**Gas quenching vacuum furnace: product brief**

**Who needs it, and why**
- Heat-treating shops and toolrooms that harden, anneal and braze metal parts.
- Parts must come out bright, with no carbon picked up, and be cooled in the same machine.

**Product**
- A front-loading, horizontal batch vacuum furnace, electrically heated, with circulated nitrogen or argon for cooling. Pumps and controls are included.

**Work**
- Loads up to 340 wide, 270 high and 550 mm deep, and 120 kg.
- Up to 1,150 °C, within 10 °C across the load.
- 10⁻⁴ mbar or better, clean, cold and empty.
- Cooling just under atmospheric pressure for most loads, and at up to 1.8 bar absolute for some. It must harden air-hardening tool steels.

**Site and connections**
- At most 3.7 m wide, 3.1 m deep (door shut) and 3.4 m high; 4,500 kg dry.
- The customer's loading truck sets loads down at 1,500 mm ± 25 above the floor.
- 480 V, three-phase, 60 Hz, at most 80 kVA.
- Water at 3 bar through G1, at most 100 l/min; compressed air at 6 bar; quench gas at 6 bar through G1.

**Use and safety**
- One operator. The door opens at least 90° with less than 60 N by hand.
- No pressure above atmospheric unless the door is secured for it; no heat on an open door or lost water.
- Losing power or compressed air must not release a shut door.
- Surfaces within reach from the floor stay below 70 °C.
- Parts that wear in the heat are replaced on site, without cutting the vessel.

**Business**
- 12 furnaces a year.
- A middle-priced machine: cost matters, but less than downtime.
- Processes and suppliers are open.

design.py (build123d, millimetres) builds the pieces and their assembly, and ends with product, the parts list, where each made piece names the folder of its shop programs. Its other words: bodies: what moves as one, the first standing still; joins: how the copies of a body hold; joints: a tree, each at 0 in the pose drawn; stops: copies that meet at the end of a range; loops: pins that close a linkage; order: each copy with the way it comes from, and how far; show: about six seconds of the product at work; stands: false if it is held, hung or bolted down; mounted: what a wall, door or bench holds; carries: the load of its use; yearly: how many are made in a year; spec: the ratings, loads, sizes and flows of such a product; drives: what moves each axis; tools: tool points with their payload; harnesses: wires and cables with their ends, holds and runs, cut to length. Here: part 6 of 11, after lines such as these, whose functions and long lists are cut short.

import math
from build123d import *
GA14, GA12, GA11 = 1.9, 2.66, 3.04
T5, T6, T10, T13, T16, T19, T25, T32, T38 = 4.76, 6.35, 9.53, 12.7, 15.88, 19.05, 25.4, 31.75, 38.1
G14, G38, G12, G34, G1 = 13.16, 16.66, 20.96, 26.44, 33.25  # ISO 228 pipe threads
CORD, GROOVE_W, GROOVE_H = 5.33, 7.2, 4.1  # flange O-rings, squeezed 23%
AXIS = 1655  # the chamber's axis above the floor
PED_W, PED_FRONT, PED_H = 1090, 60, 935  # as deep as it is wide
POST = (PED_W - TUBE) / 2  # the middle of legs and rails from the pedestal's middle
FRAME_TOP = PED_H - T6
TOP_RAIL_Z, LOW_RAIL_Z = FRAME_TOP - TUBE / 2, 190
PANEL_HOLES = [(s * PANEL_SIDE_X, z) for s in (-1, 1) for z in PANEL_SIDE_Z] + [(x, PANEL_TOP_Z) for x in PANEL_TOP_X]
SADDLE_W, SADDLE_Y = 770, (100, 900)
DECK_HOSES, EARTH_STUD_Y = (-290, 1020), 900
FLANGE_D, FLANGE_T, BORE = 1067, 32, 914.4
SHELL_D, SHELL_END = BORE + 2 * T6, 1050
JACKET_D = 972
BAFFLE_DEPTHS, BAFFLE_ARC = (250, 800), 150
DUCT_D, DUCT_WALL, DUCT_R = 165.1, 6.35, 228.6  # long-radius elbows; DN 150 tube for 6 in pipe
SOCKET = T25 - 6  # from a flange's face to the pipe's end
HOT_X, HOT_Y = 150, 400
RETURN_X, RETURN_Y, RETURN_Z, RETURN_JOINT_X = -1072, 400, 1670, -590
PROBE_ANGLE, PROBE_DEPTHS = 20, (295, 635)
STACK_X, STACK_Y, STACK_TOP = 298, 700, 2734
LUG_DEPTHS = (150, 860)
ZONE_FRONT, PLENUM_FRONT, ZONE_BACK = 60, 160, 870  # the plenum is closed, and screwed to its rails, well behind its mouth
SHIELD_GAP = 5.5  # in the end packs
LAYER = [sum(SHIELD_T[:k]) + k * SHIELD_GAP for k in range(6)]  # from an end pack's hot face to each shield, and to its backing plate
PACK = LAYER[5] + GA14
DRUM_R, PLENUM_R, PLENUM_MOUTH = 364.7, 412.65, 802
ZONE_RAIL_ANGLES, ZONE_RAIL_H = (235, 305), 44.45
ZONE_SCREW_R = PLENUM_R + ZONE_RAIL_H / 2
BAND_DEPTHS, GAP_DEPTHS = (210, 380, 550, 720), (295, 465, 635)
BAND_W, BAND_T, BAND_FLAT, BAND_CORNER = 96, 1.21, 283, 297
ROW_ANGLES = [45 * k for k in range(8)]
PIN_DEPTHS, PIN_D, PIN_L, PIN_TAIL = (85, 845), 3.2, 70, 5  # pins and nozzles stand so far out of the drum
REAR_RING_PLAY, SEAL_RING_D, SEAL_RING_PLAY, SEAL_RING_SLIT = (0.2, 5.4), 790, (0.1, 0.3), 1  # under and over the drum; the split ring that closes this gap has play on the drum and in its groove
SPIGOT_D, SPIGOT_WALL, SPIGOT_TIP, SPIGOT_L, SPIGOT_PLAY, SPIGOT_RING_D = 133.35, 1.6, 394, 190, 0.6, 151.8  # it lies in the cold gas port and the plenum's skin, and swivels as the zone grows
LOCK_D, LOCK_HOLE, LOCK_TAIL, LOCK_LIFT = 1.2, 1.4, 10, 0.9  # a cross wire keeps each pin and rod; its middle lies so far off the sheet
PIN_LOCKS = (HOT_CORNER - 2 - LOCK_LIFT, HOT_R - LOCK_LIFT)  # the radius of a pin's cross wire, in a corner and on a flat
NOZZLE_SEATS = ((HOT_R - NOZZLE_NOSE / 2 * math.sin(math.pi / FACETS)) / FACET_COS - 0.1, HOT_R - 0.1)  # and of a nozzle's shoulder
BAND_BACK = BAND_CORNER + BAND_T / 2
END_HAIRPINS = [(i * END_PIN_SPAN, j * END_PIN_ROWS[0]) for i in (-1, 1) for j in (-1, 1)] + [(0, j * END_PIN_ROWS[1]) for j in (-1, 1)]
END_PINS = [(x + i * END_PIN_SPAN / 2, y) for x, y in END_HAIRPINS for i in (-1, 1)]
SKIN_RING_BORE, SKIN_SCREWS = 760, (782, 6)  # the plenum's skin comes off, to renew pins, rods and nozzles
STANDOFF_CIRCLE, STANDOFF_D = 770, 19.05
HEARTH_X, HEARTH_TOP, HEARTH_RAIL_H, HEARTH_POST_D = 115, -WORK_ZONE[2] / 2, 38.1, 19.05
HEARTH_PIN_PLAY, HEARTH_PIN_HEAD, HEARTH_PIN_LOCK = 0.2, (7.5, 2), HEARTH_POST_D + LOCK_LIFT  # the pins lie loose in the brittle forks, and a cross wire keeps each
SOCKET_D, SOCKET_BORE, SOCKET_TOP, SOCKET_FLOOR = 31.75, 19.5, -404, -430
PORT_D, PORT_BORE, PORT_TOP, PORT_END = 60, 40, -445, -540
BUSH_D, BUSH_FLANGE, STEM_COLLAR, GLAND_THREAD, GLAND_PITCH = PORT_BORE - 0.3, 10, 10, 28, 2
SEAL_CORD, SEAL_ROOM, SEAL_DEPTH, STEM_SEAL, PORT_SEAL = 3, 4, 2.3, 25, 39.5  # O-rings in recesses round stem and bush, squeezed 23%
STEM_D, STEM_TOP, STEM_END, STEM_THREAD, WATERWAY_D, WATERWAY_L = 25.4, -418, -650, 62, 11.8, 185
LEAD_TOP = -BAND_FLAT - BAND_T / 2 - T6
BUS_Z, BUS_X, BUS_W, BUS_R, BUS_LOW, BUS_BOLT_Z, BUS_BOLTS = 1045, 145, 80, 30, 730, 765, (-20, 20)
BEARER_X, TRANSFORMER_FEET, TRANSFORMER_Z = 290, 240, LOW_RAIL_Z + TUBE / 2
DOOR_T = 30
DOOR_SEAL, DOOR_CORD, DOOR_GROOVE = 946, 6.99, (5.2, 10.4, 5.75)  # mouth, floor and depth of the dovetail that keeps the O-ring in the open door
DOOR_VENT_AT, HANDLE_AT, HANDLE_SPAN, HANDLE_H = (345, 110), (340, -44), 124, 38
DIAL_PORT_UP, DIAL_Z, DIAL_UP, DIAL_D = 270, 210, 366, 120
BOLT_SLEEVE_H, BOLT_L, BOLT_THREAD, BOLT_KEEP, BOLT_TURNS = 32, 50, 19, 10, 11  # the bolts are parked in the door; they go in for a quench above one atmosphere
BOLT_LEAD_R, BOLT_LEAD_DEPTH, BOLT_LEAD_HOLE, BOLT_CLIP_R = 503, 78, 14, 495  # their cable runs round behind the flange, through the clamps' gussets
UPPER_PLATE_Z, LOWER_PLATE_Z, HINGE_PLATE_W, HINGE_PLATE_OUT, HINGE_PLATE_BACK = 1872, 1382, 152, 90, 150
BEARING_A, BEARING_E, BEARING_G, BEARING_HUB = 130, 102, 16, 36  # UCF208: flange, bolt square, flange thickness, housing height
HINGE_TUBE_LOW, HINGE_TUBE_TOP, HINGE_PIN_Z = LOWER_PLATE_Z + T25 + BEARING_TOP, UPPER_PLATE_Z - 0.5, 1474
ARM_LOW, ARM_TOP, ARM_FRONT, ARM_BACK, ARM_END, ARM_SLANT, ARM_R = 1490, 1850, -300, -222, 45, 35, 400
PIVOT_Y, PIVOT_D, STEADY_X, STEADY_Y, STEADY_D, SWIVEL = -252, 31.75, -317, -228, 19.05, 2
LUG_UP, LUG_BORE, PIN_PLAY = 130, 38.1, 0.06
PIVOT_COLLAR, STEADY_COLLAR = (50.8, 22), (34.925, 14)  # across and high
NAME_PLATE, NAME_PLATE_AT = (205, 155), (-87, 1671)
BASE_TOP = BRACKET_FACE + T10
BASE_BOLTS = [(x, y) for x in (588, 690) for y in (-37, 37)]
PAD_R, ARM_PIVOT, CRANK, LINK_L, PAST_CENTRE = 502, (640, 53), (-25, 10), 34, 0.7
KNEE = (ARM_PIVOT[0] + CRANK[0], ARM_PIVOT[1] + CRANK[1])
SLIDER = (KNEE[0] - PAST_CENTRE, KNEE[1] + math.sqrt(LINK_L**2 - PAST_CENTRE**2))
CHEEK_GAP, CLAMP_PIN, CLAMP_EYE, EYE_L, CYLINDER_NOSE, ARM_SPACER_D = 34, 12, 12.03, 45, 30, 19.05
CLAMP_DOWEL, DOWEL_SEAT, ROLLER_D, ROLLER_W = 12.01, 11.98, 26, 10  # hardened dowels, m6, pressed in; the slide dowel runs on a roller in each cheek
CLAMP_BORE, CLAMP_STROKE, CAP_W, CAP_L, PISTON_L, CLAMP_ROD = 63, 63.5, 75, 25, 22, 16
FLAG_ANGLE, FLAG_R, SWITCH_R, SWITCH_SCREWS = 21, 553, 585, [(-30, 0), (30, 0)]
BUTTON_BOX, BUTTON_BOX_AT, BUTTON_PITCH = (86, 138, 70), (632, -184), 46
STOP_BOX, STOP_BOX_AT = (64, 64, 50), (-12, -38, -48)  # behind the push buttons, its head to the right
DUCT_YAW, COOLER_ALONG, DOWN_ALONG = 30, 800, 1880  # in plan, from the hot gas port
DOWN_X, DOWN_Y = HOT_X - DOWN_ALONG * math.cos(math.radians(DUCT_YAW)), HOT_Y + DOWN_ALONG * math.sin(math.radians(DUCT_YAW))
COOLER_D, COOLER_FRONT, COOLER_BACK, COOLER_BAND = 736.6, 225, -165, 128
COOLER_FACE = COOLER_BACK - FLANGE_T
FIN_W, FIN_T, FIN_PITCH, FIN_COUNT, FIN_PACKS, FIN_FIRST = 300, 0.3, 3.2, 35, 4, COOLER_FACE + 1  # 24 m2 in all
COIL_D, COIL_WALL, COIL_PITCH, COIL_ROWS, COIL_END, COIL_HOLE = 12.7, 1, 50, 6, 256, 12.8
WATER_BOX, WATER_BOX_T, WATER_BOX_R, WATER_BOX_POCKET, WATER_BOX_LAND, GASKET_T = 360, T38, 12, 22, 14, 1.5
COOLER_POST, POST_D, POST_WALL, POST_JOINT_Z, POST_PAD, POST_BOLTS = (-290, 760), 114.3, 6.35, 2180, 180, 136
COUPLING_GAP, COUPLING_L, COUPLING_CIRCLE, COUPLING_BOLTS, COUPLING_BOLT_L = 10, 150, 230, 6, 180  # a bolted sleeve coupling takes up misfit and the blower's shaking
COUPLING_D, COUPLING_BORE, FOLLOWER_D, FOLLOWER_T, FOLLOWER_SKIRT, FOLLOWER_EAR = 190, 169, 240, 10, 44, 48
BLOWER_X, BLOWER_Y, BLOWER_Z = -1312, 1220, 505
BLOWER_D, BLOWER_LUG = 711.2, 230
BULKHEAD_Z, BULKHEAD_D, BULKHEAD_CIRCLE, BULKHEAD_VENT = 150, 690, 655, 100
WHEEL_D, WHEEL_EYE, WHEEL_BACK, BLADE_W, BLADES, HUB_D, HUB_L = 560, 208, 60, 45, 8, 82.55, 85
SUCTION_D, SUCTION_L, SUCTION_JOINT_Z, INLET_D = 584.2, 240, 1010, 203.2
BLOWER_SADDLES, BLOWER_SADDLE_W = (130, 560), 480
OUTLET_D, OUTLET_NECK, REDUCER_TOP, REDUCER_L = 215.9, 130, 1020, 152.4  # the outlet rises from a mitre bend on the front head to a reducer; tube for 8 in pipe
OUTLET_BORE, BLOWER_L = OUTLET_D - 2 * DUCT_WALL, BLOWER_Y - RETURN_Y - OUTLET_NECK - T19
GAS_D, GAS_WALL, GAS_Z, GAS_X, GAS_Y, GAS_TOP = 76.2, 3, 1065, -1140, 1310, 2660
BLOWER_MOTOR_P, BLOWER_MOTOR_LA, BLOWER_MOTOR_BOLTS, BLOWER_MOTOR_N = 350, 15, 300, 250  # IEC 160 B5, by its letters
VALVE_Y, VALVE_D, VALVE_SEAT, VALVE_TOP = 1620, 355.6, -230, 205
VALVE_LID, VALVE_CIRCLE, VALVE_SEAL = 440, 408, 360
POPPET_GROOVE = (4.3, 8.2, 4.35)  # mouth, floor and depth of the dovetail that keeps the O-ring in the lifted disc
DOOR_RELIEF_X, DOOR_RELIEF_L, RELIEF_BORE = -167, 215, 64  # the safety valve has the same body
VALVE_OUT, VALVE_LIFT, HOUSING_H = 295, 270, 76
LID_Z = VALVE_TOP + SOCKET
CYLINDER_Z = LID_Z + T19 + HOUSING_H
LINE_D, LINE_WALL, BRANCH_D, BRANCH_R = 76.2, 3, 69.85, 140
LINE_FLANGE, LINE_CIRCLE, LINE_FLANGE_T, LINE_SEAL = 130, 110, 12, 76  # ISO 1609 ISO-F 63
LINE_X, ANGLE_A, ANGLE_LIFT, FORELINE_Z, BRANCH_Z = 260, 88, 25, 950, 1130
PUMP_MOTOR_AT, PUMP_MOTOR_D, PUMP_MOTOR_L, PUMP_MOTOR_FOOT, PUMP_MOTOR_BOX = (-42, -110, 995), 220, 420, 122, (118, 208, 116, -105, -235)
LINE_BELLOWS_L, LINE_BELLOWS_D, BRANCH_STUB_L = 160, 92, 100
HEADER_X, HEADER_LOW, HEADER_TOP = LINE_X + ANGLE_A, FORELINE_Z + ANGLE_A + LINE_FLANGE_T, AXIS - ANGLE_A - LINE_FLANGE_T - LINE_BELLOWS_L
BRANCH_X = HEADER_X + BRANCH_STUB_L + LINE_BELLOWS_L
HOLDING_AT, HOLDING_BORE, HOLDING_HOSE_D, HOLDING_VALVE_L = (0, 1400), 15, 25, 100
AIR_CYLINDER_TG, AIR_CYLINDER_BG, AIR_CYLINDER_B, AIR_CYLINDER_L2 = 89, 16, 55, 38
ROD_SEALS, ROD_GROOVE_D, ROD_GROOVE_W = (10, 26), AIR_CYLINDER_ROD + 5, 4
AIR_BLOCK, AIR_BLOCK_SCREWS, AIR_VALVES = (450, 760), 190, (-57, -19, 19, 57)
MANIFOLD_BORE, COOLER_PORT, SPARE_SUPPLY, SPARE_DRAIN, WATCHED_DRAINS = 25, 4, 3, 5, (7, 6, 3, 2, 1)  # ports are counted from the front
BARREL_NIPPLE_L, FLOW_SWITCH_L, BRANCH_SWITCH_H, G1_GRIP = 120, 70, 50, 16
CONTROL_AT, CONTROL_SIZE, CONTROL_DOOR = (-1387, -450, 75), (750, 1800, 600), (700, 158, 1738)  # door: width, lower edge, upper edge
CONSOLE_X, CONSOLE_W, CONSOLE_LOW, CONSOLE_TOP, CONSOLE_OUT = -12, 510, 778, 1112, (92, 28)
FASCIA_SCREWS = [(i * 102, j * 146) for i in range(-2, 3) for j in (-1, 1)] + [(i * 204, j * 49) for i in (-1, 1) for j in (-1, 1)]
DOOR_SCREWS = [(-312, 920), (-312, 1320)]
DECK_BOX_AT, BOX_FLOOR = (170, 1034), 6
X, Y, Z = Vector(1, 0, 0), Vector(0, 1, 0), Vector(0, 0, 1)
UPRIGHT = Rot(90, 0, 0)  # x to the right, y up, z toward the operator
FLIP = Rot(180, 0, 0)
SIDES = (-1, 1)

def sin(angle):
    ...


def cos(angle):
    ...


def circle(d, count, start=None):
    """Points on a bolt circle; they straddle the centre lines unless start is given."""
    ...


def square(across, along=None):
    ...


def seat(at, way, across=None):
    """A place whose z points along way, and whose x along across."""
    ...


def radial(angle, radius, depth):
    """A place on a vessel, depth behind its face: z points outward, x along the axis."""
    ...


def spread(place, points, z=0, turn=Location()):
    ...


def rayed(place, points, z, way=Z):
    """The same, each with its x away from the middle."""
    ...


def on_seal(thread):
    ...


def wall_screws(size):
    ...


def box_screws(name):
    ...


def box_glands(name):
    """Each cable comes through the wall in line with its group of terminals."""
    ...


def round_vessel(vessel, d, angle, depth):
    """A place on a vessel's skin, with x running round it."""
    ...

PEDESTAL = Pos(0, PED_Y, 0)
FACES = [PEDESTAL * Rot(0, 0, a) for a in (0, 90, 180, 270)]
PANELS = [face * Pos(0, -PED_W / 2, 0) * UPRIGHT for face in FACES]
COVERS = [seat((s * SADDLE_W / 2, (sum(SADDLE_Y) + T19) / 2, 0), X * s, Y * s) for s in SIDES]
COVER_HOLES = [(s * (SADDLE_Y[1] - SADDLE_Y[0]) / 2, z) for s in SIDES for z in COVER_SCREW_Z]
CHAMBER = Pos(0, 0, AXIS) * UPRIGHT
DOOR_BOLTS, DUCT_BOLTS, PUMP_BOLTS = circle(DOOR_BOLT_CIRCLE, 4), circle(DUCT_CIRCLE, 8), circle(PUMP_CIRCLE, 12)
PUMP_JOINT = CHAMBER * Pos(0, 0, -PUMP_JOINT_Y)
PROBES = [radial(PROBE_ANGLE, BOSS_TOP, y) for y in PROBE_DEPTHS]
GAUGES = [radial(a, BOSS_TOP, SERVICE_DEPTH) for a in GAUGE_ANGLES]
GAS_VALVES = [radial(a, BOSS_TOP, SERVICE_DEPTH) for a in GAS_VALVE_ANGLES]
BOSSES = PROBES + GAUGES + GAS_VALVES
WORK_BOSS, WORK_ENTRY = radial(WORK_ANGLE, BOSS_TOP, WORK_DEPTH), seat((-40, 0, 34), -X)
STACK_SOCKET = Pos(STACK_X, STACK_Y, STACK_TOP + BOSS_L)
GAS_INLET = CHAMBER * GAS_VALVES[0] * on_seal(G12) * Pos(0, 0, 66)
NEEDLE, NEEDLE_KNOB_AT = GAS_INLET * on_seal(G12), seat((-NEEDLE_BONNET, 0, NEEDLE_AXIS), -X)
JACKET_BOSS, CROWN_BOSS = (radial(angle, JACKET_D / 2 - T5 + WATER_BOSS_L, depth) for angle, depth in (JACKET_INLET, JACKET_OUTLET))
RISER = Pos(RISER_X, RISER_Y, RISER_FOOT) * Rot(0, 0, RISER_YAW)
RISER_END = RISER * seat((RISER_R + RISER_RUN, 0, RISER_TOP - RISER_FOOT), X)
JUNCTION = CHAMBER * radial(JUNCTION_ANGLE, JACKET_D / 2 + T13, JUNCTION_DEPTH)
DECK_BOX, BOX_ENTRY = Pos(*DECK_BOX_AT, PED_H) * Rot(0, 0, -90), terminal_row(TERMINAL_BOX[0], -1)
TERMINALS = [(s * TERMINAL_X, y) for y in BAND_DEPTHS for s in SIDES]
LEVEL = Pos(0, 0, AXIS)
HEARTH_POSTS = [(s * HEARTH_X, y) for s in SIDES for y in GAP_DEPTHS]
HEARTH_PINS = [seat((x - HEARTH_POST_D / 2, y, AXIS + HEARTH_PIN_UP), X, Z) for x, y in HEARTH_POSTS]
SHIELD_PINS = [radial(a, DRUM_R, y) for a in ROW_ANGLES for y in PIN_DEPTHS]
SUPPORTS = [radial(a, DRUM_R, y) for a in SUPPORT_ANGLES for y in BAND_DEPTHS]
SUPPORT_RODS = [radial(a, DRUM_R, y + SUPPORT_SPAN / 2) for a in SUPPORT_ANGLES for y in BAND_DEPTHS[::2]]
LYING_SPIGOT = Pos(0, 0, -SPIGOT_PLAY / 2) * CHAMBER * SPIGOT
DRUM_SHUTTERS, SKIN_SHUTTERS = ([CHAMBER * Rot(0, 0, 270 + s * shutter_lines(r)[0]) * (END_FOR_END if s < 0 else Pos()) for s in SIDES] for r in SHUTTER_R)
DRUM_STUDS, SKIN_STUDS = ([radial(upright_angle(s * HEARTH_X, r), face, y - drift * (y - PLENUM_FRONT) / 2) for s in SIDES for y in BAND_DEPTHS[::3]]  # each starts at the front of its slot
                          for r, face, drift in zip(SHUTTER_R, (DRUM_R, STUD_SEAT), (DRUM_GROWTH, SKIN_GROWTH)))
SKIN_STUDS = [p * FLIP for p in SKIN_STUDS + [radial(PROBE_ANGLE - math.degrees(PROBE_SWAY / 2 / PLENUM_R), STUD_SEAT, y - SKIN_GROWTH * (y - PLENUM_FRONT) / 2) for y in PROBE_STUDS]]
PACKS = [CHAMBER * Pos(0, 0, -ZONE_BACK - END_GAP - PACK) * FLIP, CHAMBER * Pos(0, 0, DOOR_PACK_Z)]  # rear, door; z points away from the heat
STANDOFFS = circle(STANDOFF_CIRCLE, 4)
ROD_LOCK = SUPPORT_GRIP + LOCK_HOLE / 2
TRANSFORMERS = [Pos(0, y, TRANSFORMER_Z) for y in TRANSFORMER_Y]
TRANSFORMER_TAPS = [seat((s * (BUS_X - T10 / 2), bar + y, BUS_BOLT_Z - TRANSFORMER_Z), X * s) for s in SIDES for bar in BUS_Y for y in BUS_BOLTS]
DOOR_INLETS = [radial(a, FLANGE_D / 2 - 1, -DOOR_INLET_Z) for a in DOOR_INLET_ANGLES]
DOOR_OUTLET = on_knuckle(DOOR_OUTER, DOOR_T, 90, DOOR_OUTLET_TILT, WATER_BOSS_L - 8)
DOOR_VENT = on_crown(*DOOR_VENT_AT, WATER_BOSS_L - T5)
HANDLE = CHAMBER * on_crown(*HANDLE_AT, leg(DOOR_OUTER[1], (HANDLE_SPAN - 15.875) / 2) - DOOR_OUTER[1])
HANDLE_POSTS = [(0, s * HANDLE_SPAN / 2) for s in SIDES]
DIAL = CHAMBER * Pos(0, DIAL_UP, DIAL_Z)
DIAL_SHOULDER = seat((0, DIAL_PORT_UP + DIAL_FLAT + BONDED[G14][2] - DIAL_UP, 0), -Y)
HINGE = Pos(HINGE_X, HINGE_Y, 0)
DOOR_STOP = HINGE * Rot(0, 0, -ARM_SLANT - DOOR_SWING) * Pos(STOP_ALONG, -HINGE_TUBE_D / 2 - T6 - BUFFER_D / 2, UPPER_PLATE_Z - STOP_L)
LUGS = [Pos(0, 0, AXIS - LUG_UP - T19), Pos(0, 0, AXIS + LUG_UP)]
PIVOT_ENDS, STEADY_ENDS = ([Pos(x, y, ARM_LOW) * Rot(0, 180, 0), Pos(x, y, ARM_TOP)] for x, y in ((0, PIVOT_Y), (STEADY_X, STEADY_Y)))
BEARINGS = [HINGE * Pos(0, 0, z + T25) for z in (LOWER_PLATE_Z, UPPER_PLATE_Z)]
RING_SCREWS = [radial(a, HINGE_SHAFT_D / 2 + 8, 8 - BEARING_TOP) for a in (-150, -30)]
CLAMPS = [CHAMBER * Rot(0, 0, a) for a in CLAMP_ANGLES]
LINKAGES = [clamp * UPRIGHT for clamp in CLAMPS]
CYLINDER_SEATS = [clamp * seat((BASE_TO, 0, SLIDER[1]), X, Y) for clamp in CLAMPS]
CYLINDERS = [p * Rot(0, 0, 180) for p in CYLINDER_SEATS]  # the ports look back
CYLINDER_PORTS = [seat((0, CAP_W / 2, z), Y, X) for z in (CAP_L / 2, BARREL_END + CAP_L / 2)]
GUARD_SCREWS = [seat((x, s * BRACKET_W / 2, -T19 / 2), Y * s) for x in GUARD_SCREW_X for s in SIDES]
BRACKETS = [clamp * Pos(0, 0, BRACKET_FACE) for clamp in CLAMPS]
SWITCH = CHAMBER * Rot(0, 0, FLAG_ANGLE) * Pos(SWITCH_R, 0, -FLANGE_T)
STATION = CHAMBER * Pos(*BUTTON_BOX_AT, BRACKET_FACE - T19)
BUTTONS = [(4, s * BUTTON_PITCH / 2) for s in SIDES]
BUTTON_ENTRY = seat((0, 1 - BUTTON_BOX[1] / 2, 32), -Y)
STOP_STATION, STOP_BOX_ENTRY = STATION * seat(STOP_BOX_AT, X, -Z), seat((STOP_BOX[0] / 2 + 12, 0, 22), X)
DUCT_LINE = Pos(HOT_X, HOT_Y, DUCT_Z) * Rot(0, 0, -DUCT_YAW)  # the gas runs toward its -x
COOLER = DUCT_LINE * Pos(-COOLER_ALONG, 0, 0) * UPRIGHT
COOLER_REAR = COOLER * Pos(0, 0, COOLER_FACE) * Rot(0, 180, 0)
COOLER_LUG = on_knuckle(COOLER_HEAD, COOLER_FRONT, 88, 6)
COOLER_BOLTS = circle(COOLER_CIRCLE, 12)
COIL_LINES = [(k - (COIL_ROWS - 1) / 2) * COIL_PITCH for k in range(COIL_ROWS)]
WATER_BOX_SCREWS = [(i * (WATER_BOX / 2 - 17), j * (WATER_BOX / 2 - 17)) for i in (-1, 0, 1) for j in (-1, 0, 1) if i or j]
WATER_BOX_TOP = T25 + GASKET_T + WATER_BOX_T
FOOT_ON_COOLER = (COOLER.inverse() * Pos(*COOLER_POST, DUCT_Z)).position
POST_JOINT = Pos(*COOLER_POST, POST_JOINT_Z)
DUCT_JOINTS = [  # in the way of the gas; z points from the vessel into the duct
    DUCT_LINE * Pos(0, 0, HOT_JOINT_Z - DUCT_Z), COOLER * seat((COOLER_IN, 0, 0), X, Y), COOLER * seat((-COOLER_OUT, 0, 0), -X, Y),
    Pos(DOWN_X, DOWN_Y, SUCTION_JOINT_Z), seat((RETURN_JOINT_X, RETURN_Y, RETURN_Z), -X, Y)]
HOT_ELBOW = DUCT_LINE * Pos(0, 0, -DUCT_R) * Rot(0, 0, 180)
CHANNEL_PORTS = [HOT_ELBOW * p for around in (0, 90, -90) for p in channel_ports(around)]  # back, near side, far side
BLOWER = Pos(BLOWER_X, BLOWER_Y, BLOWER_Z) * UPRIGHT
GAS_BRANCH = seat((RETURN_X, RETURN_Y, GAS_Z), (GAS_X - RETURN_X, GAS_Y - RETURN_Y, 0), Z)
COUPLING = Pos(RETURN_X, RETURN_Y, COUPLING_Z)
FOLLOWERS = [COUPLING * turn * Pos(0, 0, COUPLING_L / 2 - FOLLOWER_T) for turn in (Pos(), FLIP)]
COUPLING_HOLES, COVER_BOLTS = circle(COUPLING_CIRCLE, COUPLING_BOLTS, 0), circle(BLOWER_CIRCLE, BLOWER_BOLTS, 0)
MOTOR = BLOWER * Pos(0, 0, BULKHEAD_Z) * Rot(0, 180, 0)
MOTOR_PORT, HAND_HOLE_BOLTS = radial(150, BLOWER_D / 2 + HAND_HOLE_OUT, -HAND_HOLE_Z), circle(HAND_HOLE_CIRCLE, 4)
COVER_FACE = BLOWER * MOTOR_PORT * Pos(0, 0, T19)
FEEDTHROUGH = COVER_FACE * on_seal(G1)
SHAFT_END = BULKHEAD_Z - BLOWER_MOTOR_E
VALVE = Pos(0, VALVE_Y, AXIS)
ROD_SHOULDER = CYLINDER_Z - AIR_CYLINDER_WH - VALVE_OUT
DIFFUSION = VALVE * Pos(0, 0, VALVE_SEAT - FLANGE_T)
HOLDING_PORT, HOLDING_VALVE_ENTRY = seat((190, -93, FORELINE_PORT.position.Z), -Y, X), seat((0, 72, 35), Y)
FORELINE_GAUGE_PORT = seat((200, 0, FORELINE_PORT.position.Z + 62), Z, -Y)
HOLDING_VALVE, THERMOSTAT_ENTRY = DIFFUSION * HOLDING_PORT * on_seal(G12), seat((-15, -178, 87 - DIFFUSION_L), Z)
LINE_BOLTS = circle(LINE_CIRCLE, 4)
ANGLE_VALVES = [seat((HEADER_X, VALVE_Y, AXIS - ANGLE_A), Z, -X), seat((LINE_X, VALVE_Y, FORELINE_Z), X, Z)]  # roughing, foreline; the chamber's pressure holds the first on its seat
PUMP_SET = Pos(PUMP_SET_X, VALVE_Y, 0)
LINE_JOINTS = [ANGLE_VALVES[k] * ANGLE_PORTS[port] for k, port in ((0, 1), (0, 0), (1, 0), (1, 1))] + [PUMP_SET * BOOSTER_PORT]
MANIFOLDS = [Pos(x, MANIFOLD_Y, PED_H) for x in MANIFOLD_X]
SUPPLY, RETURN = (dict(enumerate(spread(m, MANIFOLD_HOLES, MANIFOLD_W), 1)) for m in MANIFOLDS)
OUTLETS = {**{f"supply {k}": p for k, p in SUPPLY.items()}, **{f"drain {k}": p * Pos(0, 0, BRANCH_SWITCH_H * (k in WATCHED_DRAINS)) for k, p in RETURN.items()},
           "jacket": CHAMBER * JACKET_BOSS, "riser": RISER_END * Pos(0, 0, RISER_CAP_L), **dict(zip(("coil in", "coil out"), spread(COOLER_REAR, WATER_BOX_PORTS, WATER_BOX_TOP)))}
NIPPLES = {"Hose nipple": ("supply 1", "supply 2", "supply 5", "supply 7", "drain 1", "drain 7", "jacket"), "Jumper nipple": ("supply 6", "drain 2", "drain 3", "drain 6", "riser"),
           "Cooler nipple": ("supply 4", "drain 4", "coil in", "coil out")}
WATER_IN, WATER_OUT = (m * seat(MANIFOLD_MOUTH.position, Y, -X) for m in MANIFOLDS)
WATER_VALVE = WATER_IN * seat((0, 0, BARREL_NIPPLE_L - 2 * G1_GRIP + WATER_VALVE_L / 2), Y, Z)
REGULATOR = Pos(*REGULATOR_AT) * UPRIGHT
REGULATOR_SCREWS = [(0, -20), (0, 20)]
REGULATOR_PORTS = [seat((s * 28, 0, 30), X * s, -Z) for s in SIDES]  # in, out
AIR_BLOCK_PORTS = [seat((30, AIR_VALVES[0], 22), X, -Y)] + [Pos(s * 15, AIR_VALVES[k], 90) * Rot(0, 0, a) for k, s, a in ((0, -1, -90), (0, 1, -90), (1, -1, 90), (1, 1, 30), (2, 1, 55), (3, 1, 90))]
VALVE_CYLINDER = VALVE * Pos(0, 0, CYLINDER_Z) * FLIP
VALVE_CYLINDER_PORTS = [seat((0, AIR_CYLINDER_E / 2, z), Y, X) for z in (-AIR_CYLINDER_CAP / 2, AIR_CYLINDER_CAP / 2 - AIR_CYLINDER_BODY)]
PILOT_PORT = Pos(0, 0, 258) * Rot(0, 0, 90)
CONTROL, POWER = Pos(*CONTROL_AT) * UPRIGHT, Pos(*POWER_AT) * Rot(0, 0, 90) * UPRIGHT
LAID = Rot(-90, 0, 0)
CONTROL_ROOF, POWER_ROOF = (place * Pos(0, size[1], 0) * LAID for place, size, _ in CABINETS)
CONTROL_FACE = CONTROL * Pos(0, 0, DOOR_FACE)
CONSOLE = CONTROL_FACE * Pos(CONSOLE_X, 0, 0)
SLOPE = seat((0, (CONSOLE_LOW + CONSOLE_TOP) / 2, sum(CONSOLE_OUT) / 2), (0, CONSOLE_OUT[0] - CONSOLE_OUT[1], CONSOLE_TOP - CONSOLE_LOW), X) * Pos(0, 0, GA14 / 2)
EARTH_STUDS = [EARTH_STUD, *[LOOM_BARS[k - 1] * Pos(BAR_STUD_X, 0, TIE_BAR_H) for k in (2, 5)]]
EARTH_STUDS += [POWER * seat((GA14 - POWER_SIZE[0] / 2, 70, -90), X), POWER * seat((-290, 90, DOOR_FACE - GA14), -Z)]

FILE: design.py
LEAD_CLIPS = {
    "riser": ("Gas riser-1", seat((GAS_X + GAS_D / 2, GAS_Y, 1800), X, Z)),
    "header": ("Roughing tee-1", seat((HEADER_X, VALVE_Y - LINE_D / 2, HEADER_TOP - 35), -Y, Z)),
    "jacket top": ("Water jacket-1", round_vessel(CHAMBER, JACKET_D, 119, 174)),
    **{f"flange {a}": ("Chamber flange-1", CHAMBER * seat((BOLT_CLIP_R * cos(a), BOLT_CLIP_R * sin(a), -FLANGE_T), -Z, (-sin(a), cos(a), 0))) for a in (103, 345, 275)},
    "jacket 348": ("Water jacket-1", round_vessel(CHAMBER, JACKET_D, 348, 135)),
    **{f"bracket {k}": (f"Clamp bracket-{k}", BRACKETS[k - 1] * seat((690, -22, -T19), -Z, X)) for k in (1, 2)},
    "header left": ("Roughing tee-1", Pos(HEADER_X, VALVE_Y, HEADER_TOP - 35) * Rot(0, 0, -50) * seat((0, -LINE_D / 2, 0), -Y, Z)),
}

AT = {
    # Pedestal
    "Foot": [PEDESTAL * Pos(i * POST, j * POST, 0) * Rot(0, 0, 90 + 90 * j) for i, j in ((1, -1), (1, 1), (-1, 1), (-1, -1))],
    "Leg": [face * Pos(POST, -POST, 0) for face in FACES],
    "Top rail": [face * seat((0, -POST, TOP_RAIL_Z), X, -Y) for face in FACES],
    "Low rail": [face * seat((0, -POST, LOW_RAIL_Z), X, -Y) for face in FACES],
    "Bearer": [PEDESTAL * seat((s * BEARER_X, 0, LOW_RAIL_Z), Y, Z) for s in SIDES],
    "Deck": [PEDESTAL * Pos(0, 0, FRAME_TOP)],
    "Saddle": [CHAMBER * Pos(0, 0, -y) for y in SADDLE_Y],
    "Panel": PANELS,

    "Panel screw": [p for panel in PANELS for p in spread(panel, PANEL_HOLES, GA12)] + [p for cover in COVERS for p in spread(cover, COVER_HOLES, GA12)],
    "Saddle cover": COVERS,
    "Deck grommet": [Pos(*DECK_HOSES, FRAME_TOP)],
    "Earth stud": EARTH_STUDS,
    "Earth nut": [stud * Pos(0, 0, 2.5) for stud in EARTH_STUDS],
    # Chamber
    "Chamber flange": [CHAMBER],
    "Chamber shell": [CHAMBER],
    "Inner rear head": [CHAMBER * Pos(0, 0, -SHELL_END) * FLIP],
    "Jacket baffle": [CHAMBER * Pos(0, 0, -y) * Rot(0, 0, a - BAFFLE_ARC / 2) for a in (0, 180) for y in BAFFLE_DEPTHS],
    "Water jacket": [CHAMBER],
    "Outer rear head": [CHAMBER * Pos(0, 0, -SHELL_END) * FLIP],
    "Hot gas port": [CHAMBER * Pos(0, 0, -HOT_Y)],
    "Cold gas port": [CHAMBER * Pos(0, 0, -RETURN_Y) * Rot(0, 0, 90)],
    "Pump port": [PUMP_JOINT * Pos(0, 0, SOCKET)],
    "Pump port flange": [PUMP_JOINT],
    "Power port": spread(LEVEL, TERMINALS),
    "Port boss": [CHAMBER * p for p in BOSSES],
    "Water boss": [CHAMBER * p for p in (JACKET_BOSS, DOOR_OUTLET, DOOR_VENT, CROWN_BOSS)],
    "Vent stack": [CHAMBER * Pos(0, 0, -STACK_Y)],
    "Stack socket": [STACK_SOCKET],
    "Relief valve": [STACK_SOCKET * on_seal(G1)],
    "Feedthrough boss": [CHAMBER * WORK_BOSS],
    "Work feedthrough": [CHAMBER * WORK_BOSS * on_seal(G1)],
    "Port seal": [CHAMBER * p for p in BOSSES] + [DIFFUSION * FORELINE_GAUGE_PORT, DIFFUSION * HOLDING_PORT, GAS_INLET],
    "Large port seal": [STACK_SOCKET, CHAMBER * WORK_BOSS, COVER_FACE],
    "Water riser": [RISER],
    "Riser cap": [RISER_END],
    "Lifting lug": [*[CHAMBER * radial(90, JACKET_D / 2, y) for y in LUG_DEPTHS], COOLER * COOLER_LUG, BLOWER * radial(90, BLOWER_D / 2, -BLOWER_LUG)],
    "Zone rail": [CHAMBER * Rot(0, 0, a) * Pos(ZONE_SCREW_R, 0, -PLENUM_FRONT - T5) for a in ZONE_RAIL_ANGLES],
    "Hearth socket": [CHAMBER * Pos(0, 0, -y) * Rot(0, 180 * (x < 0), 0) for x, y in HEARTH_POSTS],
    "Junction pad": [JUNCTION * Pos(0, 0, -T13)],
    "Junction box": [JUNCTION],
    "Junction screw": spread(JUNCTION, box_screws("Junction box"), BOX_FLOOR) + spread(DECK_BOX, box_screws("Deck box"), BOX_FLOOR),
    "Thermocouple": [CHAMBER * p * on_seal(G12) for p in PROBES],
    "Rough vacuum gauge": [p * on_seal(G12) for p in (CHAMBER * GAUGES[0], DIFFUSION * FORELINE_GAUGE_PORT)],
    "Cold cathode gauge": [CHAMBER * GAUGES[1] * on_seal(G12)],
    "Pressure switch": [CHAMBER * GAUGES[2] * on_seal(G12)],
    "Gas valve": [CHAMBER * p * on_seal(G12) for p in GAS_VALVES],
    "Metering valve": [NEEDLE],
    "Metering knob": [NEEDLE * NEEDLE_KNOB_AT],
    # Hot zone
    "Support drum": [CHAMBER],
    "Hot face shield": [CHAMBER],
    "Second shield": [CHAMBER],
    "Third shield": [CHAMBER],
    "Fourth shield": [CHAMBER],
    "Fifth shield": [CHAMBER],
    "Plenum skin": [CHAMBER],
    "Plenum front ring": [CHAMBER * Pos(0, 0, -PLENUM_FRONT - T5)],
    "Plenum collar": [CHAMBER * Pos(0, 0, -PLENUM_FRONT) * Rot(0, 0, -90)],
    "Plenum rim": [CHAMBER * Pos(0, 0, -ZONE_FRONT - T5)],
    "Plenum rear ring": [CHAMBER * Pos(0, 0, -ZONE_BACK)],
    "Skin ring": [CHAMBER * Pos(0, 0, -PLENUM_FRONT - T5 - T6)],
    "Plenum seal ring": [CHAMBER * Pos(0, 0, T5 - ZONE_BACK)],
    "Keeper ring": [CHAMBER * Pos(0, 0, T5 + GA14 + SEAL_RING_PLAY[1] - ZONE_BACK)],
    "Drum shutter": DRUM_SHUTTERS,
    "Skin shutter": SKIN_SHUTTERS,
    "Probe shutter": [CHAMBER * Rot(0, 0, PROBE_ANGLE)],
    "Shutter stud": [CHAMBER * p for p in DRUM_STUDS + SKIN_STUDS],
    "Gas spigot": [LYING_SPIGOT],
    "Spigot ring": [LYING_SPIGOT * Pos(0, 0, z) for z in (PLENUM_R - SPIGOT_TIP, SPIGOT_L - GA11, -RETURN_JOINT_X - SPIGOT_TIP)],
    "Ear screw": [CHAMBER * Rot(0, 0, a) * Pos(ZONE_SCREW_R, 0, -PLENUM_FRONT - T5) for a in ZONE_RAIL_ANGLES],
    "Zone screw": spread(CHAMBER, circle(*SKIN_SCREWS), -PLENUM_FRONT),
    "Shield pin": [CHAMBER * p for p in SHIELD_PINS],
    "End pin": [p for pack in PACKS for p in spread(pack, END_HAIRPINS)],
    "Gas nozzle": [CHAMBER * radial(a, NOZZLE_SEATS[k % 2], y) for k, a in enumerate(ROW_ANGLES) for y in GAP_DEPTHS],
    "Support rod": [CHAMBER * p for p in SUPPORT_RODS],
    "Lock wire": [CHAMBER * p * Pos(0, 0, -ROD_LOCK) for p in SUPPORTS],
    "Pin wire": [CHAMBER * radial(a, PIN_LOCKS[k % 2], y) for k, a in enumerate(ROW_ANGLES) for y in PIN_DEPTHS],
    "End wire": [p for pack in PACKS for p in spread(pack, END_PINS, -PACK - LOCK_LIFT)],
    "Nozzle wire": [CHAMBER * radial(a, DRUM_R + LOCK_LIFT, GAP_DEPTHS[1]) for a in ROW_ANGLES],
    "Support sleeve": [CHAMBER * p * Pos(0, 0, BAND_BACK - DRUM_R) for p in SUPPORTS],
    "Support bead": [CHAMBER * p * Pos(0, 0, BAND_BACK - DRUM_R) for p in SUPPORTS],
    "Heating band": [CHAMBER * Pos(0, 0, -y) for y in BAND_DEPTHS],
    "Band bar": spread(LEVEL, TERMINALS, LEAD_TOP) + spread(LEVEL, TERMINALS, LEAD_TOP + T6 + BAND_T),
    "Band nut": spread(LEVEL, TERMINALS, LEAD_TOP + 2 * T6 + BAND_T),
    "Backing plate": PACKS,
    "End face middle": [pack * Pos(0, 0, -PACK) for pack in PACKS],
    "End face side": [pack * Pos(0, 0, -PACK) * Rot(0, 0, a) for pack in PACKS for a in (0, 180)],
    "Second end shield": [pack * Pos(0, 0, LAYER[1] - PACK) for pack in PACKS],
    "Steel end shield": [pack * Pos(0, 0, LAYER[k] - PACK) for pack in PACKS for k in (4, 3, 2)],
    "Spacer hoop": [pack * Pos(0, 0, LAYER[k] - PACK - SHIELD_GAP / 2) for pack in PACKS for k in (5, 4, 3, 2, 1)],
    "Rear standoff": spread(PACKS[0], STANDOFFS, -GA14),
    "Door standoff": [PACKS[1] * Rot(0, 0, 45 + 90 * k) * Pos(STANDOFF_CIRCLE / 2, 0, 0) for k in range(4)],
    "Pack screw": spread(PACKS[0], STANDOFFS, -GA14) + spread(PACKS[1], STANDOFFS, 0, FLIP),
    "Hearth post": spread(LEVEL, HEARTH_POSTS, SOCKET_FLOOR),
    "Hearth rail": [seat((s * HEARTH_X, GAP_DEPTHS[1], AXIS + HEARTH_TOP), X, Y) for s in SIDES],
    "Hearth pin": HEARTH_PINS,
    "Hearth wire": [p * Pos(0, 0, HEARTH_PIN_LOCK) for p in HEARTH_PINS],
    # Power terminals
    "Terminal bush": spread(LEVEL, TERMINALS),
    "Terminal seal": spread(LEVEL, TERMINALS, PORT_END + SEAL_DEPTH / 2),
    "Stem seal": spread(LEVEL, TERMINALS, PORT_END - BUSH_FLANGE + SEAL_DEPTH / 2),
    "Terminal stem": spread(LEVEL, TERMINALS),
    "Terminal post": spread(LEVEL, TERMINALS),
    "Terminal sleeve": spread(LEVEL, TERMINALS, STEM_TOP),
    "Gland nut": spread(LEVEL, TERMINALS),
    "Bus nut": spread(Pos(), TERMINALS, BUS_Z + T10 / 2) + spread(Pos(), TERMINALS, BUS_Z - T10 / 2 - 12),
    "Bus link": [Pos(0, y, 0) * Rot(0, 0, a) for y in BAND_DEPTHS for a in (180, 0)],
    "Water union": [LEVEL * seat((x, y, STEM_END), -Z, Y * x) for x, y in TERMINALS],
    "Transformer": TRANSFORMERS,
    "Transformer bolt": [p for t in TRANSFORMERS for p in spread(t, square(2 * BEARER_X, TRANSFORMER_FEET), 8)],
    "Bus bolt": [t * p * Pos(0, 0, T10) for t in TRANSFORMERS for p in TRANSFORMER_TAPS],
    # Door
    "Door flange": [CHAMBER],
    "Door inner head": [CHAMBER * Pos(0, 0, DOOR_T)],
    "Door outer head": [CHAMBER * Pos(0, 0, DOOR_T)],
    "Door seal": [CHAMBER * Pos(0, 0, DOOR_GROOVE[2] / 2)],
    "Door lug": LUGS,
    "Lug bush": [lug * Pos(0, PIVOT_Y, 0) for lug in LUGS],
    "Dial port": [CHAMBER * Pos(0, DIAL_PORT_UP, 0)],
    "Door gauge": [DIAL],
    "Gauge seal": [DIAL * DIAL_SHOULDER],
    "Door gauge dial": [DIAL * Pos(0, 0, 14)],
    "Door gauge pointer": [DIAL * Pos(0, 0, 15.5) * Rot(0, 0, 225)],
    "Bolt sleeve": spread(CHAMBER, DOOR_BOLTS, DOOR_T),
    "Door bolt": spread(CHAMBER, DOOR_BOLTS, DOOR_T + 2.5 * BOLT_TURNS),
    "Bolt switch": rayed(CHAMBER, DOOR_BOLTS, -FLANGE_T, -Z),
    "Handle post": spread(HANDLE, HANDLE_POSTS),
    "Handle grip": [HANDLE * Pos(0, 0, HANDLE_H)],
    "Handle screw": spread(HANDLE, HANDLE_POSTS, HANDLE_H + T10),
    "Door flag": [CHAMBER * Rot(0, 0, FLAG_ANGLE) * Pos(FLAG_R, 0, DOOR_T)],
    "Switch bracket": [SWITCH],
    "Door switch": [SWITCH],
    "Switch screw": spread(SWITCH, SWITCH_SCREWS, -T6, FLIP) + spread(STATION, wall_screws(BUTTON_BOX), -T5, FLIP) + spread(STOP_STATION, wall_screws(STOP_BOX), -T5, FLIP),
    # Hinge
    "Upper hinge plate": [HINGE * Pos(0, 0, UPPER_PLATE_Z)],
    "Lower hinge plate": [HINGE * Pos(0, 0, LOWER_PLATE_Z)],
    "Door stop": [DOOR_STOP],
    "Door buffer": [DOOR_STOP],
    "Bearing housing": BEARINGS,
    "Bearing outer ring": BEARINGS,
    "Bearing inner ring": BEARINGS,
    "Bearing bolt": [p for b in BEARINGS for p in spread(b, square(BEARING_E), BEARING_G)],
    "Ring screw": [b * p for b in BEARINGS for p in RING_SCREWS],
    "Hinge shaft": [HINGE],
    "Hinge tube": [HINGE],
    "Hinge dowel": [HINGE * seat((0, 27.5, HINGE_PIN_Z), -Y)],
    "Arm skin": [HINGE],
    "Arm rib": [HINGE * Pos(0, 0, z) for z in (ARM_LOW, ARM_TOP - T13)],
    "Arm back": [HINGE],
    "Arm end": [seat((ARM_END - T6, (ARM_FRONT + T6 + ARM_BACK) / 2, (ARM_LOW + ARM_TOP) / 2), X, Y)],
    "Name plate": [Pos(NAME_PLATE_AT[0], ARM_FRONT, NAME_PLATE_AT[1]) * UPRIGHT],
    "Thrust washer": [Pos(0, PIVOT_Y, ARM_LOW + T13)],
    "Pivot pin": [Pos(0, PIVOT_Y, ARM_TOP)],
    "Pivot collar": PIVOT_ENDS,
    "Steady pin": [Pos(STEADY_X, STEADY_Y, ARM_TOP)],
    "Steady collar": STEADY_ENDS,
    "Collar screw": [end * seat((0, (PIN_PLAY - d) / 2 - 8, size[1] / 2), -Y) for ends, d, size in ((PIVOT_ENDS, PIVOT_D, PIVOT_COLLAR), (STEADY_ENDS, STEADY_D, STEADY_COLLAR)) for end in ends],
    # Clamps
    "Clamp bracket": BRACKETS,
    "Bracket gusset": LINKAGES,
    "Clamp base": BRACKETS,
    "Clamp cheek": [c * Pos(0, 0, s * (CHEEK_GAP + T10) / 2) for c in LINKAGES for s in SIDES],
    "Clamp end": CYLINDER_SEATS,
    "Clamp screw": [p for c in CLAMPS for p in spread(c, BASE_BOLTS, BASE_TOP)],
    "Clamp arm": LINKAGES,
    "Toggle link": [c * Pos(*KNEE, s * (T19 + CHEEK_GAP) / 4) * Rot(0, 0, math.degrees(math.asin(PAST_CENTRE / LINK_L))) for c in LINKAGES for s in SIDES],
    "Arm spacer": [c * Pos(*ARM_PIVOT, s * (CHEEK_GAP / 2 - 3.65)) for c in LINKAGES for s in SIDES],
    "Rod eye": [c * Pos(*SLIDER, 0) for c in LINKAGES],
    "Arm dowel": [c * Pos(*ARM_PIVOT, -27.5) for c in LINKAGES],
    "Knee dowel": [c * Pos(*KNEE, -16) for c in LINKAGES],
    "Slide dowel": [c * Pos(*SLIDER, -27.5) for c in LINKAGES],
    "Track roller": [c * Pos(*SLIDER, s * (CHEEK_GAP + ROLLER_W) / 2) for c in LINKAGES for s in SIDES],
    "Clamp spindle": [c * Pos(PAD_R, 0, DOOR_T + 6.4) * FLIP for c in CLAMPS],
    "Spindle nut": [c * Pos(PAD_R, 0, ARM_PIVOT[1] + 11) for c in CLAMPS],
    "Clamp cylinder": CYLINDERS,
    "Clamp barrel": [c * Pos(0, 0, CAP_L) for c in CYLINDERS],
    "Clamp piston": CYLINDERS,
    "Air tee": [c * p for c in CYLINDERS[:2] for p in CYLINDER_PORTS],
    "Air elbow": [CYLINDERS[2] * p for p in CYLINDER_PORTS] + [REGULATOR * REGULATOR_PORTS[1]] + [Pos(*AIR_BLOCK, PED_H) * p for p in AIR_BLOCK_PORTS] + [VALVE_CYLINDER * p for p in VALVE_CYLINDER_PORTS] + [v * PILOT_PORT for v in ANGLE_VALVES] + [REGULATOR * REGULATOR_PORTS[0]],
    "Clamp guard": BRACKETS[:1],
    "Guard screw": [BRACKETS[0] * p * Pos(0, 0, GA14) for p in GUARD_SCREWS],
    "Button plate": [STATION],
    "Button box": [STATION],
    "Button bezel": spread(STATION, BUTTONS, BUTTON_BOX[2]),
    "Button cap": spread(STATION, BUTTONS, BUTTON_BOX[2] + 3),
    "Stop bracket": [STOP_STATION],
    "Stop box": [STOP_STATION],
    "Stop head": [STOP_STATION * Pos(0, 0, STOP_BOX[2])],
    "Button gland": [STATION * BUTTON_ENTRY, DECK_BOX * box_glands("Deck box")["buttons"]],
    # Gas cooler and ducts
    "Cooler shell": [COOLER],
    "Cooler head": [COOLER * Pos(0, 0, COOLER_FRONT)],
    "Cooler band": [COOLER * Pos(0, 0, COOLER_BAND)],
    "Cooler inlet": [COOLER * Rot(0, 0, -90)],
    "Cooler outlet": [COOLER * Rot(0, 0, 90)],
    "Cooler ring": [COOLER * Pos(0, 0, COOLER_FACE)],
    "Cooler partition": [COOLER * seat((0, 0, COOLER_FRONT), X, Y)],
    "Cooler cover": [COOLER_REAR],
    "Cooler seal": [COOLER * Pos(0, 0, COOLER_FACE + GROOVE_H / 2)],
    "Cooler bolt": spread(COOLER_REAR, COOLER_BOLTS, T25),
    "Fin pack": [COOLER * Pos(0, 0, FIN_FIRST + k * FIN_COUNT * FIN_PITCH) for k in range(FIN_PACKS)],
    "Hairpin": spread(COOLER, [(x, y + COIL_PITCH / 2) for x in COIL_LINES for y in COIL_LINES[::2]], COIL_END),
    "Water box gasket": [COOLER_REAR * Pos(0, 0, T25)],
    "Water box": [COOLER_REAR * Pos(0, 0, T25 + GASKET_T)],
    "Water box screw": spread(COOLER_REAR, WATER_BOX_SCREWS, WATER_BOX_TOP),
    "Cooler post": [CHAMBER * Pos(0, 0, -COOLER_POST[1])],
    "Cooler foot": [COOLER * Pos(0, 0, FOOT_ON_COOLER.Z) * Rot(0, 0, 180)],
    "Post pad": [POST_JOINT * Pos(0, 0, -T13), POST_JOINT],
    "Post bolt": spread(POST_JOINT, square(POST_BOLTS), T13),
    "Post nut": spread(POST_JOINT, square(POST_BOLTS), -T13, FLIP),
    "Grooved flange": [j * FLIP for j in DUCT_JOINTS],
    "Elbow flange": DUCT_JOINTS[:2],
    "Duct flange": DUCT_JOINTS[2:],
    "Duct seal": [j * Pos(0, 0, -GROOVE_H / 2) for j in (*DUCT_JOINTS, BLOWER * MOTOR_PORT)],
    "Duct bolt": [p for j in DUCT_JOINTS for p in spread(j, DUCT_BOLTS, T25)],
    "Duct nut": [p for j in DUCT_JOINTS for p in rayed(j, DUCT_BOLTS, -T25, -Z)],
    "Elbow stub": [j * Pos(0, 0, SOCKET) for j in DUCT_JOINTS[:2]],
    "Hot elbow": [HOT_ELBOW],
    "Back channel": [HOT_ELBOW],
    "Side channel": [HOT_ELBOW, HOT_ELBOW * seat((DUCT_R, 0, DUCT_R), -X, -Z)],
    "Duct elbow": [DUCT_LINE * Pos(-DOWN_ALONG, 0, -DUCT_R), Pos(RETURN_X, RETURN_Y, RETURN_Z - DUCT_R)],
    "Cross duct": [DUCT_JOINTS[2] * Pos(0, 0, SOCKET)],
    "Down duct": [DUCT_JOINTS[3] * Pos(0, 0, SOCKET)],
    "Return stub": [COUPLING * Pos(0, 0, COUPLING_GAP / 2)],
    "Return duct": [DUCT_JOINTS[4] * Pos(0, 0, SOCKET)],
    "Coupling sleeve": [COUPLING],
    "Coupling gasket": FOLLOWERS,
    "Coupling follower": FOLLOWERS,
    "Coupling bolt": spread(FOLLOWERS[0], COUPLING_HOLES, FOLLOWER_T),
    "Coupling nut": spread(FOLLOWERS[1], COUPLING_HOLES, FOLLOWER_T),
    "Gas riser": [GAS_BRANCH],
    "Backfill valve": [Pos(GAS_X, GAS_Y, GAS_TOP)],
    # Blower
    "Blower foot": [Pos(BLOWER_X, BLOWER_Y - z, 0) for z in BLOWER_SADDLES],
    "Blower saddle": [BLOWER * Pos(0, 0, z) for z in BLOWER_SADDLES],
    "Blower drum": [BLOWER],
    "Blower head": [BLOWER * Pos(0, 0, BLOWER_L)],
    "Blower flange": [BLOWER],
    "Outlet neck": [seat((RETURN_X, RETURN_Y, BLOWER_Z), Y, Z)],
    "Outlet pipe": [seat((RETURN_X, RETURN_Y, BLOWER_Z), Z, Y)],
    "Outlet reducer": [Pos(RETURN_X, RETURN_Y, REDUCER_TOP)],
    "Outlet nozzle": [seat((RETURN_X, RETURN_Y, REDUCER_TOP), Z, (GAS_Y - RETURN_Y, RETURN_X - GAS_X, 0))],
    "Motor port": [BLOWER * MOTOR_PORT * FLIP],
    "Port cover": [BLOWER * MOTOR_PORT],
    "Motor feedthrough": [FEEDTHROUGH],
    "Bulkhead ring": [BLOWER * Pos(0, 0, BULKHEAD_Z)],
    "Bulkhead": [BLOWER * Pos(0, 0, BULKHEAD_Z)],

    "Bulkhead bolt": spread(BLOWER, circle(BULKHEAD_CIRCLE, 6, 0), BULKHEAD_Z - T19, FLIP) + spread(COVER_FACE, HAND_HOLE_BOLTS),
    "Blower motor housing": [MOTOR],
    "Blower motor shaft": [MOTOR],
    "Motor bolt": spread(BLOWER, circle(BLOWER_MOTOR_BOLTS, 4), BULKHEAD_Z + BLOWER_MOTOR_LA),
    "Wheel hub": [BLOWER * Pos(0, 0, SHAFT_END)],
    "Hub cap": [BLOWER * Pos(0, 0, SHAFT_END - T10)],
    "Wheel disc": [BLOWER * Pos(0, 0, WHEEL_BACK)],
    "Wheel blade": [BLOWER * Rot(0, 0, k * 360 / BLADES) * Pos((WHEEL_D + WHEEL_EYE) / 4, GA11 / 2, WHEEL_BACK - BLADE_W / 2) * UPRIGHT for k in range(BLADES)],
    "Wheel shroud": [BLOWER * Pos(0, 0, WHEEL_BACK - BLADE_W - GA11)],
    "Wheel bolt": [BLOWER * Pos(0, 0, SHAFT_END - T10) * FLIP],
    "Blower cover": [BLOWER],
    "Blower seal": [BLOWER * Pos(0, 0, GROOVE_H / 2)],
    "Blower bolt": spread(BLOWER, COVER_BOLTS, T25),
    "Inlet ring": [BLOWER],
    "Suction box": [BLOWER],
    "Suction end": [BLOWER * Pos(0, 0, -T25 - SUCTION_L)],
    "Suction nozzle": [BLOWER * Pos(0, 0, BLOWER_Y - DOWN_Y)],
    # Main valve and pumps
    "Valve body": [VALVE],
    "Valve neck": [VALVE * Rot(0, 0, 180)],
    "Valve neck flange": [PUMP_JOINT * FLIP],
    "Valve seat": [VALVE * Pos(0, 0, VALVE_SEAT)],
    "Valve top flange": [VALVE * Pos(0, 0, LID_Z) * FLIP],
    "Valve lid": [VALVE * Pos(0, 0, LID_Z)],
    "Lid seal": [VALVE * Pos(0, 0, LID_Z - GROOVE_H / 2)],
    "Lid bolt": spread(VALVE, circle(VALVE_CIRCLE, 8), LID_Z + T19),
    "Stem housing": [VALVE * Pos(0, 0, LID_Z + T19)],
    "Rod seal": [VALVE * Pos(0, 0, LID_Z + T19 + z) for z in ROD_SEALS],
    "Valve cylinder": [VALVE_CYLINDER],
    "Valve cylinder rod": [VALVE * Pos(0, 0, CYLINDER_Z - VALVE_OUT) * FLIP],
    "Cylinder screw": spread(VALVE, square(AIR_CYLINDER_TG), CYLINDER_Z - 14, FLIP),
    "Valve stem": [VALVE * Pos(0, 0, ROD_SHOULDER)],
    "Valve disc": [VALVE * Pos(0, 0, VALVE_SEAT)],
    "Disc seal": [VALVE * Pos(0, 0, VALVE_SEAT + POPPET_GROOVE[2] / 2)],
    "Door relief valve": [VALVE * seat((DOOR_RELIEF_X, 0, 0), -X, Y)],
    "Safety valve": [VALVE * seat((0, -DOOR_RELIEF_X, 0), Y, Z)],
    "Pump seal": [PUMP_JOINT * Pos(0, 0, GROOVE_H / 2), DIFFUSION * Pos(0, 0, -GROOVE_H / 2)],
    "Neck bolt": [PUMP_JOINT * FLIP * seat((x, y, T25), Z, (x, 0, 0)) for x, y in PUMP_BOLTS],
    "Diffusion pump": [DIFFUSION],
    "Pump bolt": spread(DIFFUSION, PUMP_BOLTS, -20, FLIP),
    "Roughing stub": [VALVE * Rot(0, 0, -90)],
    "Line flange": [LINE_JOINTS[k] for k in (0, 1, 3, 4)],
    "Roughing tee": [Pos(HEADER_X, VALVE_Y, HEADER_LOW) * Rot(0, 0, -90)],
    "Branch stub": [Pos(HEADER_X, VALVE_Y, BRANCH_Z) * Rot(0, 0, -90)],
    "Line bellows": [Pos(HEADER_X, VALVE_Y, HEADER_TOP), seat((HEADER_X + BRANCH_STUB_L, VALVE_Y, BRANCH_Z), X)],
    "Roughing branch": [seat((BRANCH_X, VALVE_Y, BRANCH_Z), X, -Z)],
    "Angle valve": ANGLE_VALVES,
    "Angle poppet": ANGLE_VALVES,
    "Line seal": [j * Pos(0, 0, -GROOVE_H / 2) for j in LINE_JOINTS],
    "Line bolt": [p for j in LINE_JOINTS for p in rayed(j, LINE_BOLTS, LINE_FLANGE_T)],
    "Piston pump": [PUMP_SET],
    "Pump motor": [PUMP_SET * Pos(*PUMP_MOTOR_AT) * UPRIGHT],
    "Booster": [PUMP_SET],
    "Holding pump": [Pos(*HOLDING_AT, 0)],
    "Holding valve": [HOLDING_VALVE],
    # Water and air
    "Water manifold": MANIFOLDS,
    "Barrel nipple": [WATER_IN * Pos(0, 0, -G1_GRIP)],
    "Water valve body": [WATER_VALVE],
    "Water valve handle": [WATER_VALVE],
    "Flow switch": [WATER_OUT],
    "Branch switch": [RETURN[k] for k in WATCHED_DRAINS],
    "Hose elbow": [CHAMBER * p * Rot(0, 0, a) for p, a in zip([*DOOR_INLETS, DOOR_OUTLET], (-40, 25, 70))],
    "Jumper elbow": [p * Rot(0, 0, a) for p, a in zip([*CHANNEL_PORTS, CHAMBER * CROWN_BOSS], (-60, 75, -35, -90, 80, 70, -90))],
    "Hose nipple": [OUTLETS[name] for name in NIPPLES["Hose nipple"]],
    "Jumper nipple": [OUTLETS[name] for name in NIPPLES["Jumper nipple"]],
    "Cooler nipple": [OUTLETS[name] for name in NIPPLES["Cooler nipple"]],
    "Water plug": [CHAMBER * DOOR_VENT, SUPPLY[SPARE_SUPPLY], RETURN[SPARE_DRAIN]],
    "Regulator bracket": [REGULATOR],
    "Air regulator": [REGULATOR],
    "Air gauge": [REGULATOR * Pos(0, 0, 95)],
    "Air gauge dial": [REGULATOR * Pos(0, 0, 102)],
    "Air gauge pointer": [REGULATOR * Pos(0, 0, 103.5) * Rot(0, 0, 185)],
    "Regulator screw": spread(REGULATOR, REGULATOR_SCREWS, -T6, FLIP),
    "Air valve block": [Pos(*AIR_BLOCK, PED_H)],
    "Air block screw": [Pos(AIR_BLOCK[0], AIR_BLOCK[1] + s * AIR_BLOCK_SCREWS / 2, PED_H + 6) for s in SIDES],
    # Cabinets
    "Control foot": [Pos(CONTROL_AT[0], CONTROL_AT[1] + CONTROL_SIZE[2] / 2, 0) * Rot(0, 0, a) * Pos(CONTROL_SIZE[0] / 2, 0, 0) for a in (0, 180)],
    "Control bottom": [CONTROL * LAID],
    "Control shell": [CONTROL],
    "Control top": [CONTROL_ROOF * Pos(0, 0, -GA14)],
    "Control back": [CONTROL * Pos(0, 0, -CONTROL_SIZE[2])],
    "Control door": [CONTROL],
    "Control gasket": [CONTROL],
    "Console": [CONSOLE],
    "Console cheek": [CONSOLE * seat((s * (CONSOLE_W - GA14) / 2, 0, 0), X, Y) for s in SIDES],
    "Fascia": [CONSOLE * SLOPE],
    "Fascia screw": spread(CONSOLE * SLOPE, FASCIA_SCREWS, GA11) + spread(CONTROL_FACE, DOOR_SCREWS),
